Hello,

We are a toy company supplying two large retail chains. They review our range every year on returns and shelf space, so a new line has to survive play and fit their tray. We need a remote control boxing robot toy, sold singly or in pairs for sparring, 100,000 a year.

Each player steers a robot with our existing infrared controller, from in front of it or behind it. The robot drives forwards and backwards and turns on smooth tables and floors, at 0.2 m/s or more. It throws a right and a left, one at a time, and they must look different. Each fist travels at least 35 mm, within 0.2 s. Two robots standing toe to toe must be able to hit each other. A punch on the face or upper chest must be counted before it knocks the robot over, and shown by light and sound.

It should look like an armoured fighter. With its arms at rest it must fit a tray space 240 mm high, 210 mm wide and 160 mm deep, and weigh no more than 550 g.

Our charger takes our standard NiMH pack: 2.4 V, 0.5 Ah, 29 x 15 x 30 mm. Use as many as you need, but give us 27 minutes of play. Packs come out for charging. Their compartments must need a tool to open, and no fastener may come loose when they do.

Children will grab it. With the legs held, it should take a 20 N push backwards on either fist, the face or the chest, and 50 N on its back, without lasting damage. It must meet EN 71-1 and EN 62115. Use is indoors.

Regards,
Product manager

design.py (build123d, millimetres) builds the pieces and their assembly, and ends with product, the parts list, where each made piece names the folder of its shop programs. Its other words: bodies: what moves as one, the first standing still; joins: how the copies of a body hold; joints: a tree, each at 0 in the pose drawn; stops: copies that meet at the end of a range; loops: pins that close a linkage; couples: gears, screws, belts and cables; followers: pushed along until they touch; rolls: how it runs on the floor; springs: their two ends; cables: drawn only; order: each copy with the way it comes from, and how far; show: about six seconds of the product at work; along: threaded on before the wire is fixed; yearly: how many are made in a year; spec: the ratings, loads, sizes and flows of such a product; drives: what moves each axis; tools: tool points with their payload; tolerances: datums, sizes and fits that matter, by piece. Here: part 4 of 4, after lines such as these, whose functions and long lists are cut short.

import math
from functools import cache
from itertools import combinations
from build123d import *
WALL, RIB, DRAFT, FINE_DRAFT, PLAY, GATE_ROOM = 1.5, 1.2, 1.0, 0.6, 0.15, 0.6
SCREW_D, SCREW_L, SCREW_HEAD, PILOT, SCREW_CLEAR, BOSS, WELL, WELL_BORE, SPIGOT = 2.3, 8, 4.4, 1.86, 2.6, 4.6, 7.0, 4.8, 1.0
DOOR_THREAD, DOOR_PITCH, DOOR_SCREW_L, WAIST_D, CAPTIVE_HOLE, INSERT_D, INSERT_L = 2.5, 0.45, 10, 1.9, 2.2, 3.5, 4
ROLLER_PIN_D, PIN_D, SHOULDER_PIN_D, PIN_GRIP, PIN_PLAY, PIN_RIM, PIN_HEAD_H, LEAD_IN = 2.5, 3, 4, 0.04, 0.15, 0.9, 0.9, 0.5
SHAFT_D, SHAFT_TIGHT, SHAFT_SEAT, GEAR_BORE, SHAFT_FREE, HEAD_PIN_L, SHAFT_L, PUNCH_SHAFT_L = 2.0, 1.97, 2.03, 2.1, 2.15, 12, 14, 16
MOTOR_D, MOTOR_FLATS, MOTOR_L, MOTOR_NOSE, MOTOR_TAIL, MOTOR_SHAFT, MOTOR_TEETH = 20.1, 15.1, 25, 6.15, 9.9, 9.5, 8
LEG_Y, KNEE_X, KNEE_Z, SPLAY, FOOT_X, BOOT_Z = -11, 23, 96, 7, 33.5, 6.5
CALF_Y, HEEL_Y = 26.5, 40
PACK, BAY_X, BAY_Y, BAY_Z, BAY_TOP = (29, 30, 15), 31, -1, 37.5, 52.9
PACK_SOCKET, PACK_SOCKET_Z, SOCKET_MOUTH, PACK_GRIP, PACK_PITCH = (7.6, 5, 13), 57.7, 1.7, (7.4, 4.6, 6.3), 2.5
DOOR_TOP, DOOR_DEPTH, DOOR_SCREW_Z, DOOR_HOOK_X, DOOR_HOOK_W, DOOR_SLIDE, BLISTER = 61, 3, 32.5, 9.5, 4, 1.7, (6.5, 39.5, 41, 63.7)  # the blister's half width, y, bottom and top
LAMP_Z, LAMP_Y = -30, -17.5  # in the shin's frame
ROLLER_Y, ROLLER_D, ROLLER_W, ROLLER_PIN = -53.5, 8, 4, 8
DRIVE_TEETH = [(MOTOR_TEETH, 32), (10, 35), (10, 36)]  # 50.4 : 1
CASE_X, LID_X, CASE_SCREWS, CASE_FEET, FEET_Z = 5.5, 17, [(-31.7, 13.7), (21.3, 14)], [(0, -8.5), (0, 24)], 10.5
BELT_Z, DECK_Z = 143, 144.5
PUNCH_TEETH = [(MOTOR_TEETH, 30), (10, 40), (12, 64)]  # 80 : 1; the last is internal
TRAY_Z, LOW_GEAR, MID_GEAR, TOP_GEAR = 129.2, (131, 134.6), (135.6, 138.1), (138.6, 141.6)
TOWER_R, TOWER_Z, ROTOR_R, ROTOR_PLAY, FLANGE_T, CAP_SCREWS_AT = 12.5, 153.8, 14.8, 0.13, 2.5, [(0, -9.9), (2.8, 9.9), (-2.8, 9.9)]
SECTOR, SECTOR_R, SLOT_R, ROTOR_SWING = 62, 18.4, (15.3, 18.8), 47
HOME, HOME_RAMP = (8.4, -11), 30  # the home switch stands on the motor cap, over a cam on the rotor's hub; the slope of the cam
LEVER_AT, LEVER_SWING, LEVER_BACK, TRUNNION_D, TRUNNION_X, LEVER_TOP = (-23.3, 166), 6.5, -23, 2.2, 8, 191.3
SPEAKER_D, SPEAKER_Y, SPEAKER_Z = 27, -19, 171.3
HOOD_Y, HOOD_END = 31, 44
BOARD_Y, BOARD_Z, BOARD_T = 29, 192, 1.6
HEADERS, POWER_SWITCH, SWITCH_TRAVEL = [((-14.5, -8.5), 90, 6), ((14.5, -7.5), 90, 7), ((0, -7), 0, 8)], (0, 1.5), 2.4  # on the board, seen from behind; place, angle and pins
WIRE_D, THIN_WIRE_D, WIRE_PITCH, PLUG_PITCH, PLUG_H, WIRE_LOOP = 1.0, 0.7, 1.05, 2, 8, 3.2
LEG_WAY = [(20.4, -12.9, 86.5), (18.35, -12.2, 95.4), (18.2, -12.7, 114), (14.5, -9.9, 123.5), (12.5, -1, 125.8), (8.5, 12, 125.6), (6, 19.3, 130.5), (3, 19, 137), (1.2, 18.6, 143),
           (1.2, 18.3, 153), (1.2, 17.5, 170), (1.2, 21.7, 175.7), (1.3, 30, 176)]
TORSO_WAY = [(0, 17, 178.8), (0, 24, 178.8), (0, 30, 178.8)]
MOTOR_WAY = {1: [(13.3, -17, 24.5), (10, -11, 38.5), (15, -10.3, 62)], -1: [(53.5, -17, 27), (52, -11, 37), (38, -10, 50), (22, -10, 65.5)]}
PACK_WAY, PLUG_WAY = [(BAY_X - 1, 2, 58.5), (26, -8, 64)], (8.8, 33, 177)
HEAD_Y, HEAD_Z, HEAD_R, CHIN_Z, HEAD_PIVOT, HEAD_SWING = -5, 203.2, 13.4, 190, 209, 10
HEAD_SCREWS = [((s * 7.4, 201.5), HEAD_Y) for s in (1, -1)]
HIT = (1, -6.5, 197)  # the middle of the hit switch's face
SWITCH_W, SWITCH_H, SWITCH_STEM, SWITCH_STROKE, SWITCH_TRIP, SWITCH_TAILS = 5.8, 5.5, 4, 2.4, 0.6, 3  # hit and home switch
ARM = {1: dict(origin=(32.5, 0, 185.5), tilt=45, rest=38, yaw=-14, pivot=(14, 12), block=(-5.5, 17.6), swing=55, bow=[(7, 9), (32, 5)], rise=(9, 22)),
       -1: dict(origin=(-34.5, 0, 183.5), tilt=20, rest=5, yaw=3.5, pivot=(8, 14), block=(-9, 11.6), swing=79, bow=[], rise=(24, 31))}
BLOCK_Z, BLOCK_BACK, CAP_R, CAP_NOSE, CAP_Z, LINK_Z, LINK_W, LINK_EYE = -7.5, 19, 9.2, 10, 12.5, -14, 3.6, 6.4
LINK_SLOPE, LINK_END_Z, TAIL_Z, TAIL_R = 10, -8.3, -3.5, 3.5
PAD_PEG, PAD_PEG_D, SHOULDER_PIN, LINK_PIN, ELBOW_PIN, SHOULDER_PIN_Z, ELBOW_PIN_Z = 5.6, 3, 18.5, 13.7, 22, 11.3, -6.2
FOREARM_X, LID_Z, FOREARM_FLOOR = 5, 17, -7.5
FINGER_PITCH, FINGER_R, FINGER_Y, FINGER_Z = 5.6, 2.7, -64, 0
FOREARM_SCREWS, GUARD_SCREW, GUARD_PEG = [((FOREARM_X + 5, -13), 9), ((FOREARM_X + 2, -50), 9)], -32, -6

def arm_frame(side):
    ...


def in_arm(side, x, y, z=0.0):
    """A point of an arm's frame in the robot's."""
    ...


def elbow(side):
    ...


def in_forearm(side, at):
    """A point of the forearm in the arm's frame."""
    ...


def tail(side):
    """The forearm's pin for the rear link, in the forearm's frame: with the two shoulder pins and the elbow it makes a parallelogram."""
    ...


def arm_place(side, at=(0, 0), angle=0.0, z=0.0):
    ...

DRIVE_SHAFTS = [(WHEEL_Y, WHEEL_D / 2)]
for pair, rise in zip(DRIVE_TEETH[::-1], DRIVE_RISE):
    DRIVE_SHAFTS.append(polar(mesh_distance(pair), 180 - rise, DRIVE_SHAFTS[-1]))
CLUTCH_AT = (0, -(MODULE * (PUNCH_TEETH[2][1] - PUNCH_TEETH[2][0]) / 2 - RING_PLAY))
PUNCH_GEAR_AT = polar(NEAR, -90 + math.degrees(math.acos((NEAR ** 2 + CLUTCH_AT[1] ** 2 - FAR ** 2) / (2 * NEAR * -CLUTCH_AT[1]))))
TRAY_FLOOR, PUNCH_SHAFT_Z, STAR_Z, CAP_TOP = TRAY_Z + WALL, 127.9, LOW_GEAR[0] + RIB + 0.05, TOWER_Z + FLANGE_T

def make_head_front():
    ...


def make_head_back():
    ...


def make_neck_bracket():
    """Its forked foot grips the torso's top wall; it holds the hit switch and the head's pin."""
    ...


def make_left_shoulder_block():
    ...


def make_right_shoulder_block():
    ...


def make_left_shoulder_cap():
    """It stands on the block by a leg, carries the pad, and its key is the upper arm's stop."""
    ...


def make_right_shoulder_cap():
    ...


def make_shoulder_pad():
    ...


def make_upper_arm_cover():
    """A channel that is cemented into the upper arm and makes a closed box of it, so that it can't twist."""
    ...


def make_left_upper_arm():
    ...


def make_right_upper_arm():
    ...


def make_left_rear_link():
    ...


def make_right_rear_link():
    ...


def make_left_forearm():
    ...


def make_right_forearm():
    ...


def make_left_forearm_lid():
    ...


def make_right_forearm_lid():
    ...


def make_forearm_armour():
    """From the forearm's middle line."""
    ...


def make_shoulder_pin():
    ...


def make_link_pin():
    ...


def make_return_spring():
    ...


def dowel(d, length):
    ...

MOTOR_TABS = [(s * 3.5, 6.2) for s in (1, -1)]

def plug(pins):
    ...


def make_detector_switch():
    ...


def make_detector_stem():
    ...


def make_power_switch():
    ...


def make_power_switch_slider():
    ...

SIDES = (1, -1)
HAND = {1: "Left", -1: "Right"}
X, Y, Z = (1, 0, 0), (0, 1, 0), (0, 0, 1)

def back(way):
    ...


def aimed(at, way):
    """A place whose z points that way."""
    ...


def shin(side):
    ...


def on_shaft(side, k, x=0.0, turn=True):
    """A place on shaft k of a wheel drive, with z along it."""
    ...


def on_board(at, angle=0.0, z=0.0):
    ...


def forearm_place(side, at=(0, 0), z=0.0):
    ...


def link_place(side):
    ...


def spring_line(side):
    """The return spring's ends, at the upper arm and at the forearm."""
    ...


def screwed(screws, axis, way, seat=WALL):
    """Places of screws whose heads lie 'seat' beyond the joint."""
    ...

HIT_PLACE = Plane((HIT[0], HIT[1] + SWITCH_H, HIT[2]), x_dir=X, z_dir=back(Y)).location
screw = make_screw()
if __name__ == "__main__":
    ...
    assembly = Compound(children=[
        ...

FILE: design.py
        *[on_board(at, angle, BOARD_T) * plug(pins) for at, angle, pins in HEADERS[:1]],  # Leg plug
        *[on_board(at, angle, BOARD_T) * plug(pins) for at, angle, pins in HEADERS[1:2]],  # Right leg plug
        *[on_board(at, angle, BOARD_T) * plug(pins) for at, angle, pins in HEADERS[2:]],  # Torso plug
        on_board(POWER_SWITCH, 0, BOARD_T) * make_power_switch(),  # Power switch-1
        on_board((POWER_SWITCH[0] + SWITCH_TRAVEL / 2, POWER_SWITCH[1]), 0, BOARD_T + 2.5) * make_power_switch_slider(),  # Power switch slider-1
        Location() * make_neck_bracket(),  # Neck bracket-1
        HIT_PLACE * make_detector_switch(),  # Hit switch-1
        HIT_PLACE * make_detector_stem(),  # Hit switch stem-1
        aimed((-HEAD_PIN_L / 2, HEAD_Y, HEAD_PIVOT), X) * dowel(SHAFT_D, HEAD_PIN_L),  # Head pin-1
        Location() * make_head_front(),  # Head front-1
        Location() * make_head_back(),  # Head back-1
        *[place * screw for place in screwed(HEAD_SCREWS, "y", 1)],  # Head screw
        arm_place(1) * make_left_shoulder_block(),  # Left shoulder block-1
        arm_place(-1) * make_right_shoulder_block(),  # Right shoulder block-1
        arm_place(1) * make_left_shoulder_cap(),  # Left shoulder cap-1
        arm_place(-1) * make_right_shoulder_cap(),  # Right shoulder cap-1
        *[arm_place(s, angle=90 - 90 * s) * make_shoulder_pad() for s in SIDES],  # Shoulder pad
        *[arm_place(s, z=SHOULDER_PIN_Z) * make_shoulder_pin() for s in SIDES],  # Shoulder pin
        arm_place(1, angle=-ARM[1]["rest"]) * make_left_upper_arm(),  # Left upper arm-1
        arm_place(-1, angle=-ARM[-1]["rest"]) * make_right_upper_arm(),  # Right upper arm-1
        *[arm_place(s, angle=-ARM[s]["rest"]) * Rot(0, 0, 90 - 90 * s) * make_upper_arm_cover() for s in SIDES],  # Upper arm cover
        link_place(1) * make_left_rear_link(),  # Left rear link-1
        link_place(-1) * make_right_rear_link(),  # Right rear link-1
        *[arm_place(s, ARM[s]["pivot"], z=LINK_Z - PLAY) * Rot(180, 0, 0) * make_link_pin() for s in SIDES],  # Link pin
        *[forearm_place(s, tail(s), LINK_END_Z - PLAY) * Rot(180, 0, 0) * make_link_pin() for s in SIDES],  # Link pin
        forearm_place(1) * make_left_forearm(),  # Left forearm-1
        forearm_place(-1) * make_right_forearm(),  # Right forearm-1
        forearm_place(1) * make_left_forearm_lid(),  # Left forearm lid-1
        forearm_place(-1) * make_right_forearm_lid(),  # Right forearm lid-1
        *[forearm_place(s, z=ELBOW_PIN_Z) * dowel(PIN_D, ELBOW_PIN) for s in SIDES],  # Elbow pin
        *[forearm_place(s, at, meet - WALL) * Rot(180, 0, 0) * screw for s in SIDES for at, meet in FOREARM_SCREWS],  # Forearm screw
        *[forearm_place(s, (FOREARM_X, 0)) * make_forearm_armour() for s in SIDES],  # Forearm armour
        *[forearm_place(s, (FOREARM_X, GUARD_SCREW), LID_Z) * Rot(180, 0, 0) * screw for s in SIDES],  # Guard screw
        *[aimed(a, Vector(b) - Vector(a)) * make_return_spring() for a, b in map(spring_line, SIDES)],  # Return spring
    ])


# What the shop needs to know
BLUE, DEEP_BLUE, METALLIC, BLACK, WHITE, SILVER, NATURAL, FROSTED = "#1e7cf0 plastic", "#2462bc plastic", "#2a72c8 paint", "#1c1c1e plastic", "white plastic", "#c9ccd2 paint", "#f0eee6 plastic", "#e4e4f2 plastic"
MADE = [
    ("ABS", BLUE, ["* boot front", "* boot back", "Knee guard", "Outer ankle cap", "Inner ankle cap", "Battery door", "Shoulder pad"]),
    ("ABS", DEEP_BLUE, ["Waist deck"]),
    ("ABS", METALLIC, ["Head front", "Head back", "* chest armour", "Chest grille", "Waist plate", "Hip skirt", "Forearm armour"]),
    ("ABS", SILVER, ["* outer trim", "* inner trim", "Knee cap"]),
    ("ABS", WHITE, ["* collar"]),
    ("ABS", BLACK, ["Pelvis front", "Pelvis back", "Gear tray", "Motor cap", "Torso front", "Torso back", "Hit lever", "Hood", "Hood back", "Neck bracket", "Sole", "Wheel hub",
                    "* shoulder block", "* upper arm", "Upper arm cover", "* forearm", "* forearm lid"]),
    ("ABS", NATURAL, ["Wheel gearbox case", "Wheel gearbox lid"]),
    ("PC", FROSTED, ["Shin window", "Hood cap"]),
    ("PC", BLACK, ["* shoulder cap"]),
    ("acetal (POM)", BLACK, ["Toe roller", "Punch rotor"]),
    ("acetal (POM)", NATURAL, ["Second wheel gear", "Clutch wheel"]),
    ("PA6", NATURAL, ["First wheel gear", "Axle gear", "Punch gear", "Clutch pinion"]),
    ("PA6", BLACK, ["* rear link"]),
    ("TPE", "black rubber", ["Tyre"]),
    ("cold-heading steel C10C", "nickel", ["Axle", "Roller pin", "Shoulder pin", "Link pin"]),
    ("spring steel", "steel", ["Return spring"]),
    ("FR4", "green", ["Main board"]),
]
MOTOR = "130 size brushed DC motor 4.8 V 1.1 W, 10000 rpm at 1 mNm, with 8-tooth pinion and 100 nF suppressor"
BOUGHT = [
    (MOTOR, "steel", "steel", 16, ["Wheel motor", "Punch motor"]),
    (MOTOR, "steel", "brass", 1.5, ["Wheel motor shaft", "Punch motor shaft"]),
    ("NiMH battery pack 2.4 V 0.5 Ah, two 2/3 AA cells with a PTC strap", "steel", "#2f9e55 plastic", 26, ["Battery pack"]),
    ("latching wire-to-wire socket, 2 pins at 2.5 mm, 3 A, with panel lock", "PA6", BLACK, 0.5, ["Pack socket"]),
    ("latching wire-to-wire plug, 2 pins at 2.5 mm, 3 A", "PA6", BLACK, 0.4, ["Pack plug"]),
    ("JST PH 6-pin socket B6B-PH-K", "PA6", WHITE, 0.3, ["Leg socket"]),
    ("JST PH 7-pin socket B7B-PH-K", "PA6", WHITE, 0.35, ["Right leg socket"]),
    ("JST PH 8-pin socket B8B-PH-K", "PA6", WHITE, 0.4, ["Torso socket"]),
    ("JST PH 6-pin plug PHR-6", "PA6", WHITE, 0.3, ["Leg plug"]),
    ("JST PH 7-pin plug PHR-7", "PA6", WHITE, 0.35, ["Right leg plug"]),
    ("JST PH 8-pin plug PHR-8", "PA6", WHITE, 0.4, ["Torso plug"]),
    ("speaker 27 mm 8 ohm 0.5 W", "steel", "steel", 5, ["Speaker"]),
    ("detector switch 5.8 x 5.8, 0.35 N, spring return, closes at 0.6 mm", "PA6", BLACK, 0.2, ["Hit switch", "Hit switch stem", "Home switch", "Home switch stem"]),
    ("slide switch SS-12D10 2 A, 6 mm lever", "steel", "steel", 0.7, ["Power switch"]),
    ("slide switch SS-12D10 2 A, 6 mm lever", "PA6", BLACK, 0.1, ["Power switch slider"]),
]
STANDARD = {f"TAPPING {SCREW_D}x{SCREW_L}": [f"{at} screw" for at in ("Pelvis", "Deck", "Boot", "Gearbox", "Sole", "Tray", "Cap", "Spine", "Torso", "Armour", "Hood", "Board", "Head", "Forearm", "Guard")],
            f"ISO2338 {SHAFT_D:g}x{SHAFT_L}": ["Wheel gear shaft"], f"ISO2338 {SHAFT_D:g}x{HEAD_PIN_L}": ["Head pin"], f"ISO2338 {SHAFT_D:g}x{PUNCH_SHAFT_L}": ["Punch gear shaft"],
            f"ISO2338 {PIN_D}x{ELBOW_PIN}": ["Elbow pin"], f"INSERT M{DOOR_THREAD}x{INSERT_L}": ["Door insert"], "LED 3": ["Shin lamp"]}
BOARD_SOCKETS, BOARD_PLUGS = ([f"{harness} {half}-1" for harness in ("Leg", "Right leg", "Torso")] for half in ("socket", "plug"))


def copies(piece, count):
    return [f"{piece}-{k + 1}" for k in range(count)]


def of(side, piece, count=0):
    """A side's copy of a piece, or its list of 'count' copies; * stands for Left or Right."""
    if "*" in piece:
        return piece.replace("*", HAND[side]) + "-1"
    own = copies(piece, 2 * max(count, 1))[(side < 0) * max(count, 1):][:max(count, 1)]
    return own if count else own[0]


def named(side, thing):
    return f"{HAND[side].lower()} {thing}"


def hinge(name, at, axis, on="frame", moves=None, **more):
    return {"name": name, "type": "hinge", "on": on, "moves": moves or name, "at": at, "axis": axis, **more}


def put(what, way=None, travel=None):
    return {"put": what if isinstance(what, list) else [what], **({"from": way, "travel": travel} if way else {})}


def pin_axis(side):
    """Up an arm's pins."""
    return [round(v, 6) for v in Plane(arm_frame(side)).z_dir]


def swing_axis(side):
    return [-side * v for v in pin_axis(side)]


def side_bodies(s):
    return {
        named(s, "wheel"): [of(s, piece) for piece in ("Wheel hub", "Tyre", "Axle", "Axle gear")],
        named(s, "second gear"): [of(s, "Second wheel gear")],
        named(s, "first gear"): [of(s, "First wheel gear")],
        named(s, "wheel motor"): [of(s, "Wheel motor shaft")],
        named(s, "roller"): [of(s, "Toe roller")],
        named(s, "upper arm"): [of(s, "* upper arm"), of(s, "Upper arm cover")],
        named(s, "link"): [of(s, "* rear link")],
        named(s, "forearm"): [*(of(s, piece) for piece in ("* forearm", "* forearm lid", "Forearm armour", "Guard screw", "Elbow pin", "Return spring")), *of(s, "Forearm screw", 2), tail_pin(s)],
    }


def tail_pin(side):
    return copies("Link pin", 4)[2 + (side < 0)]


def side_joins(s):
    cemented = [("Shin window", "* boot front"), ("Shin lamp", "* boot front"), ("Knee guard", "* boot front"), ("Outer ankle cap", "* boot back"), ("Inner ankle cap", "* boot back"),
                *((trim, half) for trim in ("* outer trim", "* inner trim") for half in ("* boot front", "* boot back")), ("Shoulder pad", "* shoulder cap"), ("Upper arm cover", "* upper arm")]
    pressed = [("Axle", "Wheel hub"), ("Axle", "Axle gear"), ("Tyre", "Wheel hub"), ("Roller pin", "Sole"), ("Shoulder pin", "* shoulder block"), ("Link pin", "* shoulder block"), ("Pack plug", "Pack socket"),
               ("Door insert", "* boot back")]
    return [*([of(s, a), of(s, b), "glue"] for a, b in cemented), *([of(s, a), of(s, b), "press"] for a, b in pressed), [of(s, "Pack socket"), of(s, "* boot back"), "snap"],
            [tail_pin(s), of(s, "* forearm"), "press"], [of(s, "Hip skirt"), "Waist deck-1", "glue"], [of(s, "* collar"), "Hit lever-1", "glue"], [of(s, "* chest armour"), "Torso front-1", "glue"]]


WHEEL_TRAIN = [("wheel", "Axle gear"), ("second gear", "Second wheel gear"), ("first gear", "First wheel gear"), ("wheel motor", "Wheel motor shaft")]
PUNCH_TRAIN = [("punch", "Punch rotor-1"), ("clutch", "Clutch pinion-1"), ("clutch", "Clutch wheel-1"), ("punch gear", "Punch gear-1"), ("punch gear", "Punch gear-1"), ("punch motor", "Punch motor shaft-1")]


def side_joints(s):
    return [*(hinge(named(s, name), (s * FOOT_X, *at), X) for (name, _), at in zip(WHEEL_TRAIN, DRIVE_SHAFTS)),
            hinge(named(s, "roller"), (s * FOOT_X, ROLLER_Y, ROLLER_D / 2), X),
            hinge(named(s, "shoulder"), in_arm(s, 0, 0), swing_axis(s), moves=named(s, "upper arm"), range=[0, ARM[s]["swing"]]),
            hinge(named(s, "elbow"), in_arm(s, *elbow(s)), back(swing_axis(s)), named(s, "upper arm"), named(s, "forearm"), range=[0, ARM[s]["swing"]]),
            hinge(named(s, "link"), in_arm(s, *ARM[s]["pivot"], BLOCK_Z), swing_axis(s), range=[0, ARM[s]["swing"]])]


def leg_groups(s):
    out, shafts = (s, 0, 0), of(s, "Wheel gear shaft", 2)
    return [
        {"group": named(s, "wheel"), "steps": [put(of(s, "Wheel hub")), put(of(s, "Tyre"), X, 12)]},
        {"group": named(s, "drive"), "steps": [
            put(of(s, "Wheel gearbox case")), put([of(s, "Wheel motor"), of(s, "Wheel motor shaft")], back(X), 20), put(shafts, X, 15),
            *(put(of(s, piece), X, 15) for piece in ("First wheel gear", "Second wheel gear", "Axle gear")),
            put("@" + named(s, "wheel"), back(X), 15), put(of(s, "Axle"), back(X), 28), put(of(s, "Wheel gearbox lid"), X, 15), put(of(s, "Gearbox screw", 2), X, 12)]},
        {"group": named(s, "foot"), "steps": [
            put(of(s, "Sole")), put(of(s, "Toe roller"), Z, 12), put(of(s, "Roller pin"), back(X), 25), put("@" + named(s, "drive"), Z, 20), put(of(s, "Sole screw", 2), Z, 25)]},
        {"group": named(s, "shin"), "steps": [put(of(s, "* boot front")), put(of(s, "Shin window"), Y, 25), put(of(s, "Shin lamp"), Y, 15), put(of(s, "Knee guard"), back(Y), 25)]},
        {"group": named(s, "calf"), "steps": [put(of(s, "* boot back")), put(of(s, "Outer ankle cap"), out, 8), put(of(s, "Inner ankle cap"), back(out), 8), put(of(s, "Door insert"), Y, 8),
                                              put(of(s, "Pack socket"), back(Y), 45)]},
    ]


def leg_front_steps(s):
    """The robot lies on its face; the leads are laid in the open shells."""
    return [put("@" + named(s, "shin"), back(Y), 40), put("@" + named(s, "foot"), Y, 100), put(of(s, "Knee cap", 2), Y, 20)]


def leg_back_steps(s):
    return [put("@" + named(s, "calf"), Y, 70), put(of(s, "Boot screw", 4), Y, 70), put(of(s, "* outer trim"), (s, 0, 0), 15), {"put": [of(s, "* inner trim")], "path": [[-3 * s, 0, 0], [0, -90, 0]]},
            put(of(s, "Battery pack"), Y, 50), put(of(s, "Pack plug"), Y, 15), {"put": [of(s, "Battery door")], "path": [[0, 0, -DOOR_SLIDE], [0, 25, 0]]}, put(of(s, "Door screw"), Y, 25)]


def arm_groups(s):
    up, down = pin_axis(s), back(pin_axis(s))
    return [
        {"group": named(s, "guard"), "steps": [put(of(s, "* forearm lid")), put(of(s, "Forearm armour"), up, 10), put(of(s, "Guard screw"), down, 22)]},
        {"group": named(s, "beam"), "steps": [put(of(s, "* upper arm")), put(of(s, "Upper arm cover"), down, 12)]},
        {"group": named(s, "arm"), "steps": [
            put(of(s, "* forearm")), put("@" + named(s, "beam"), up, 25), put(of(s, "Elbow pin"), up, 25), put(of(s, "Return spring"), up, 15), put("@" + named(s, "guard"), up, 20),
            put(of(s, "Forearm screw", 2), down, 30), put(of(s, "* shoulder block"), down, 20), put(of(s, "* shoulder cap"), up, 20), put(of(s, "Shoulder pin"), up, 25),
            put(of(s, "* rear link"), down, 15), put([of(s, "Link pin"), tail_pin(s)], down, 20), put(of(s, "Shoulder pad"), up, 25)]},
    ]


def bundle(way, rows, columns):
    """Leads that lie side by side along one way."""
    points, side, lines = [Vector(p) for p in way], Vector(X), [[] for _ in range(rows * columns)]
    for p, heading in zip(points, headings(points)):
        side = (side - heading * side.dot(heading)).normalized()
        for k, line in enumerate(lines):
            line.append(tuple(p + (side * (k % columns - (columns - 1) / 2) + heading.cross(side) * (k // columns - (rows - 1) / 2)) * WIRE_PITCH))
    return lines


def headings(points):
    legs = [(b - a).normalized() for a, b in zip(points, points[1:])]
    return [(a + b).normalized() for a, b in zip(legs[:1] + legs, legs + legs[-1:])]


def lead(points, first, last, colour, d):
    """One wire through the points; first and last are the ways in which it leaves and meets its terminals."""
    points = [Vector(p) for p in points]
    ways = [Vector(first), *headings(points)[1:-1], Vector(last)]
    return {"d": d, "finish": f"{colour} plastic", "through": [["frame", [round(v, 2) for v in p], [round(v, 3) for v in way]] for p, way in zip(points, ways)]}


def into_plug(header, pin, side):
    """The loop over a plug's edge, from the side given, into one of its pins."""
    at, angle, pins = HEADERS[header]
    top = (on_board(at, angle, BOARD_T) * Pos((pin - (pins - 1) / 2) * PLUG_PITCH, 0, PLUG_H)).position
    return [tuple(top + Vector(side) * WIRE_LOOP * a + Vector(Y) * WIRE_LOOP * b) for a, b in ((2, 0), (1, 1), (0, 0))]


def leg_leads(s):
    hand = lambda points, dx=0, dy=0: [(s * (x + dx), y + dy, z) for x, y, z in points]
    tabs = [(on_shaft(s, 3, CASE_X, False) * Pos(x, y + 0.2, -MOTOR_L - 0.9)).position for x, y in MOTOR_TABS]
    # Both packs are alike and both sockets lie key up, so red takes the same pin in either leg; the right pair crosses over in the shin
    poles, plug_y = ((-s * PACK_PITCH / 2, "red"), (s * PACK_PITCH / 2, "black")), CALF_Y + SOCKET_MOUTH + PACK_GRIP[2]
    starts = [*(([tuple((shin(s) * Pos(s * t * 1.2, LAMP_Y, LAMP_Z + 5)).position)], Plane(shin(s)).z_dir, "yellow", THIN_WIRE_D) for t in (-1, 1)),
              *((hand([(BAY_X, CALF_Y + SOCKET_MOUTH - PACK_SOCKET[2], PACK_SOCKET_Z), PACK_WAY[0]], t) + hand(PACK_WAY[1:], *((t, 0) if s > 0 else (0, t))), back(Y), colour, WIRE_D) for t, colour in poles),
              *(([tuple(tab), *hand(MOTOR_WAY[s], t * 0.6)], (0, 0.5, 1), "blue", WIRE_D) for t, tab in zip((-1, 1), tabs))]
    loop = [(BAY_X, BAY_Y + PACK[1] + 0.1, BAY_Z + PACK[2] / 2), (BAY_X, plug_y + 2.9, PACK_SOCKET_Z - 4), (BAY_X, plug_y, PACK_SOCKET_Z)]
    pack = [lead(hand(loop, t), Y, back(Y), colour, WIRE_D) for t, colour in poles]
    return pack + [lead([*start, *hand(line), (s * PLUG_WAY[0], PLUG_WAY[1] + 0.4 * k, PLUG_WAY[2] + 0.7 * k), *into_plug(s < 0, k, (-s * 0.75, 0, 0))], first, back(Y), colour, d) for k, ((start, first, colour, d), line) in enumerate(zip(starts, bundle(LEG_WAY, 3, 2)))]


def torso_leads():
    x, y, z = HIT
    motor = [([(t * MOTOR_TABS[0][0], MOTOR_TABS[0][1], DECK_Z + MOTOR_L + 1.5), (t * 2.5, 9.5, 176.5)], Z, "blue", WIRE_D) for t in (1, -1)]
    speaker = [([(t * 5, SPEAKER_Y + 2.5, SPEAKER_Z + 9), (t * 3, 2, 179.5)], Y, "white", THIN_WIRE_D) for t in (1, -1)]
    hit = [([(x + t, y + SWITCH_H + 1.6, z - 0.3), (x + t, -0.3, 192), (x + t, -0.6, 185), (x / 2 + t, 5, 180.8)], back(Z), "green", THIN_WIRE_D) for t in (1.2, -1.2)]
    home = [([(HOME[0] + t, HOME[1], CAP_TOP + SWITCH_H + SWITCH_TAILS), (HOME[0] + t - 1, -8.5, 173), (2 + t, 4, 177.5)], Z, "orange", THIN_WIRE_D) for t in (1.2, -1.2)]
    starts = [*speaker, *hit, *home, *motor]
    lines = sorted(bundle(TORSO_WAY, 2, 4), key=lambda line: -line[0][0])
    return [lead([*start, *line, *into_plug(2, k, back(Z))], first, back(Y), colour, d) for k, ((start, first, colour, d), line) in enumerate(zip(starts, lines))]


product = {
    "name": "Remote control boxing robot toy",
    "yearly": 100000,
    "pieces": {
        **{name: {"folder": name.lower().replace(" ", "_"), "material": material, "finish": finish} for material, finish, pieces in MADE for piece in pieces for name in (piece.replace("*", hand) for hand in HAND.values())},
        **{name: {"bought": what, "material": material, "finish": finish, "grams": grams} for what, material, finish, grams, pieces in BOUGHT for name in pieces},
        **{name: {"bought": what} for what, pieces in STANDARD.items() for name in pieces},
        "Door screw": {"bought": "captive pan head screw M2.5 x 10 with a waisted shank", "material": "steel", "finish": "zinc steel", "grams": 0.5,
                       "threads": [{"male": True, "d": DOOR_THREAD, "pitch": DOOR_PITCH, "from": [0, 0, INSERT_L - DOOR_SCREW_L], "to": [0, 0, -DOOR_SCREW_L]}]},
    },
    "bodies": {
        "frame": ["Pelvis front-1"],
        # Clutch wheel and pinion turn as one only up to 0.22 N m at the rotor
        "punch": ["Punch rotor-1"], "clutch": ["Clutch wheel-1", "Clutch pinion-1"], "punch gear": ["Punch gear-1"], "punch motor": ["Punch motor shaft-1"],
        "head": ["Head front-1", "Head back-1", *copies("Head screw", 2)], "hit lever": ["Hit lever-1", "Chest grille-1", *(of(s, "* collar") for s in SIDES)],
        "hit switch": ["Hit switch stem-1"], "home switch": ["Home switch stem-1"], "power switch": ["Power switch slider-1"],
        **side_bodies(1), **side_bodies(-1),
    },
    "joins": [
        *side_joins(1), *side_joins(-1),
        ["Waist plate-1", "Pelvis front-1", "glue"], ["Speaker-1", "Torso front-1", "glue"], ["Hood cap-1", "Hood-1", "glue"], ["Hit switch-1", "Neck bracket-1", "glue"],
        ["Home switch-1", "Motor cap-1", "glue"], ["Chest grille-1", "Hit lever-1", "glue"],
        *([copy, "Main board-1", "solder"] for copy in (*BOARD_SOCKETS, "Power switch-1")), *([*pair, "press"] for pair in zip(BOARD_PLUGS, BOARD_SOCKETS)),
    ],
    "joints": [
        hinge("punch", (0, 0, DECK_Z), Z, range=[-ROTOR_SWING, ROTOR_SWING]),
        hinge("clutch", (*CLUTCH_AT, LOW_GEAR[0]), Z), hinge("punch gear", (*PUNCH_GEAR_AT, LOW_GEAR[0]), Z), hinge("punch motor", (0, 0, DECK_Z), Z),
        *side_joints(1), *side_joints(-1),
        hinge("head", (0, HEAD_Y, HEAD_PIVOT), X, range=[0, HEAD_SWING]),
        hinge("hit lever", (0, *LEVER_AT), back(X), range=[0, LEVER_SWING]),
        {"name": "hit switch", "type": "slide", "on": "frame", "moves": "hit switch", "at": HIT, "axis": Y, "range": [0, SWITCH_STROKE]},
        {"name": "home switch", "type": "slide", "on": "frame", "moves": "home switch", "at": (*HOME, CAP_TOP), "axis": Z, "range": [-SWITCH_TRIP, SWITCH_STROKE - SWITCH_TRIP]},
        {"name": "power switch", "type": "slide", "on": "frame", "moves": "power switch", "at": (0, HOOD_END, BOARD_Z + POWER_SWITCH[1]), "axis": X, "range": [0, SWITCH_TRAVEL]},
    ],
    "stops": [
        *({"joint": "punch", "at": at, "between": ["Punch rotor-1", "Waist deck-1"]} for at in (-ROTOR_SWING, ROTOR_SWING)),
        *({"joint": named(s, "shoulder"), "at": at, "between": [of(s, "* upper arm"), of(s, "* shoulder cap")]} for s in SIDES for at in (0, ARM[s]["swing"])),
        {"joint": "head", "at": 0, "between": ["Head back-1", "Neck bracket-1"]}, {"joint": "head", "at": HEAD_SWING, "between": ["Head front-1", "Neck bracket-1"]},
        {"joint": "hit lever", "at": 0, "between": ["Hit lever-1", "Left chest armour-1"]}, {"joint": "hit lever", "at": LEVER_SWING, "between": ["Hit lever-1", "Torso front-1"]},
    ],
    "loops": [{"between": [named(s, "link"), named(s, "forearm")], "at": in_arm(s, *in_forearm(s, tail(s)), TAIL_Z), "axis": pin_axis(s)} for s in SIDES],
    "couples": [
        # No gears join these: each arm is a parallelogram, closed by the pin under "loops", so shoulder and elbow turn as far as the link does
        *({"follows": named(s, joint), "drive": named(s, "link"), "ratio": 1, "between": [tail_pin(s), of(s, "* rear link")]} for s in SIDES for joint in ("shoulder", "elbow")),
        *({"follows": named(s, fast), "drive": named(s, slow), "ratio": -large / small, "between": [of(s, pinion), of(s, wheel)]}
          for s in SIDES for (slow, wheel), (fast, pinion), (small, large) in zip(WHEEL_TRAIN, WHEEL_TRAIN[1:], DRIVE_TEETH[::-1])),
        *({"follows": fast, "drive": slow, "ratio": way * large / small, "between": [pinion, wheel]}
          for (slow, wheel), (fast, pinion), (small, large), way in zip(PUNCH_TRAIN[::2], PUNCH_TRAIN[1::2], PUNCH_TEETH[::-1], (1, -1, -1))),
    ],
    "followers": [
        *({"joint": named(s, "link"), "between": [of(s, "* rear link"), "Punch rotor-1"], "toward": -1} for s in SIDES),
        {"joint": "head", "between": ["Head front-1", "Hit lever-1"], "toward": -1},
        {"joint": "hit switch", "between": ["Hit switch stem-1", "Head front-1"], "toward": -1},
        {"joint": "home switch", "between": ["Home switch stem-1", "Punch rotor-1"], "toward": -1},
    ],
    "springs": [{"copy": of(s, "Return spring"), "from": [named(s, "upper arm"), spring_line(s)[0]], "to": [named(s, "forearm"), spring_line(s)[1]]} for s in SIDES],
    # Motor 1 mN m at 10,000 rpm and 2.5 at stall behind its bridge and fuse, gears 73%. The controller runs a punch for about 0.1 s, then reverses; the home switch tells it
    # which arm is out, and changes over at the middle, where the motor is braked. The arms' springs keep the links on the fingers
    "drives": [
        {"joint": "punch", "by": ["Punch motor-1", "Punch motor shaft-1"], "rated": 0.05, "peak": 0.14, "speed": 750},
        *({"joint": named(s, "wheel"), "by": [of(s, "Wheel motor"), of(s, "Wheel motor shaft")], "rated": 0.03, "peak": 0.09, "speed": 1190} for s in SIDES),
    ],
    "tools": [{"on": of(s, "* forearm"), "at": in_arm(s, *in_forearm(s, (FOREARM_X + FINGER_PITCH / 2, FINGER_Y - FINGER_R + 0.2)), LID_Z / 2), "payload_kg": 0} for s in SIDES],
    "rolls": {"along": back(Y), "wheels": [[named(s, joint), of(s, piece)] for s in SIDES for joint, piece in (("wheel", "Tyre"), ("roller", "Toe roller"))]},
    # Rails: the two packs in series give 4.8 V, 1.1 A mean and, as the controller ramps the motors, 1.9 A at most, through the slide switch and a resettable fuse; a regulator makes 3.3 V, 60 mA, for controller and receiver.
    # Plug 1 (left leg, 6 ways) and plug 2 (right leg, 7 ways): shin lamp from a controller pin, pack, and wheel motor from one bridge of that side's DRV8847, 1 A, 2 A peak.
    # Plug 3 (torso, 8 ways): speaker (pulse width held to 0.5 W) and punch motor from the other bridge of each, hit switch and home switch to controller inputs.
    # Each motor has its own resettable fuse, which holds 0.5 A (wheels) or 0.75 A (punch); the controller cuts a blocked punch off. The slide switch cuts all drives; there are no brakes or encoders. The packs are unplugged and charged outside.
    # The three harnesses come with their plugs on, are soldered at motors, lamps, speaker and switches, and are laid in the open shells
    "cables": [*leg_leads(1), *leg_leads(-1), *torso_leads()],
    "order": [
        {"group": "punch gearbox", "steps": [
            put("Gear tray-1"), put(copies("Punch gear shaft", 2), Z, 20), *(put(f"{piece}-1", Z, 20) for piece in ("Clutch wheel", "Clutch pinion", "Punch gear", "Waist deck")), put(copies("Tray screw", 4), back(Z), 12)]},
        *leg_groups(1), *leg_groups(-1), *arm_groups(1), *arm_groups(-1),
        {"group": "head", "steps": [
            put("Neck bracket-1"), put(["Hit switch-1", "Hit switch stem-1"], X, 12), put("Head pin-1", X, 15), put("Head front-1", back(Y), 20), put("Head back-1", Y, 20), put(copies("Head screw", 2), Y, 25)]},
        {"group": "lever", "steps": [put("Hit lever-1"), put("Chest grille-1", back(Y), 15), put([of(s, "* collar") for s in SIDES], back(Y), 15)]},
        {"group": "chest", "steps": [
            put("Torso front-1"), put("@lever", back(Y), 20), put([of(s, "* chest armour") for s in SIDES], back(Y), 35), put(copies("Armour screw", 2), Y, 20), put("Speaker-1", Y, 25)]},
        {"group": "cap", "steps": [put("Motor cap-1"), put(["Home switch-1", "Home switch stem-1"], Z, 25)]},
        {"group": "board", "steps": [put("Main board-1"), put(BOARD_SOCKETS, Y, 10), put(["Power switch-1", "Power switch slider-1"], Y, 10)]},
        put("Pelvis front-1"), put("Waist plate-1", back(Y), 15), put("@punch gearbox", Y, 45), *leg_front_steps(1), *leg_front_steps(-1),
        put("Pelvis back-1", Y, 45), put([*copies("Pelvis screw", 3), *copies("Deck screw", 2)], Y, 55), put(copies("Hip skirt", 2), Z, 45),
        *leg_back_steps(1), *leg_back_steps(-1),
        put("Punch rotor-1", Z, 25), put(["Punch motor-1", "Punch motor shaft-1"], Z, 40), put("@cap", Z, 25), put(copies("Cap screw", 3), Z, 30),
        put("Torso back-1", Y, 60), put(copies("Spine screw", 2), Y, 25), put("@left arm", back(Y), 60), put("@right arm", back(Y), 60), put("@head", back(Y), 40),
        put("@chest", back(Y), 130), put(copies("Torso screw", 4), Y, 60),
        put("Hood-1", Y, 30), put(copies("Hood screw", 4), Y, 25), put("@board", Y, 20), put(BOARD_PLUGS, Y, 15), put("Hood cap-1", Z, 15),
        put("Hood back-1", Y, 20), put(copies("Board screw", 2), Y, 25),
    ],
    "show": [
        {"move": {"roll": 70}, "light": True, "seconds": 1.2}, {"move": {"punch": ROTOR_SWING}, "seconds": 0.5}, {"move": {"punch": -ROTOR_SWING}, "seconds": 0.9}, {"move": {"punch": ROTOR_SWING, "roll": 100}, "seconds": 0.9},
        {"move": {"punch": 0}, "seconds": 0.5}, {"move": {"hit lever": LEVER_SWING}, "seconds": 0.4}, {"move": {"hit lever": 0}, "seconds": 0.4}, {"move": {"roll": 0}, "seconds": 1.2},
    ],
    # The rotor's play on the tower adds to the play of its teeth, so both moulds are tuned to a close size
    "tolerances": {piece: {"features": [{"at": [0, 0, (DECK_Z + TOWER_Z) / 2], "d": round(2 * (TOWER_R + play) - 0.1, 2), "size": [-0.075, 0.075]}]} for piece, play in (("Waist deck", 0), ("Punch rotor", ROTOR_PLAY))},
    "spec": {"size": [None, None, 218], "grams": 450, "volts": 4.8, "watts": 5.3, "run_hours": 0.45, "use": "toy",
             # A child's push on a fist, the face or the chest while the legs are held, and a fall on the back
             "loads": [*({"on": copy, "newtons": 20, "way": Y} for copy in ("Left forearm-1", "Right forearm-1", "Head front-1", "Chest grille-1", "Left chest armour-1")), {"on": "Hood back-1", "newtons": 50, "way": back(Y)}]},
}
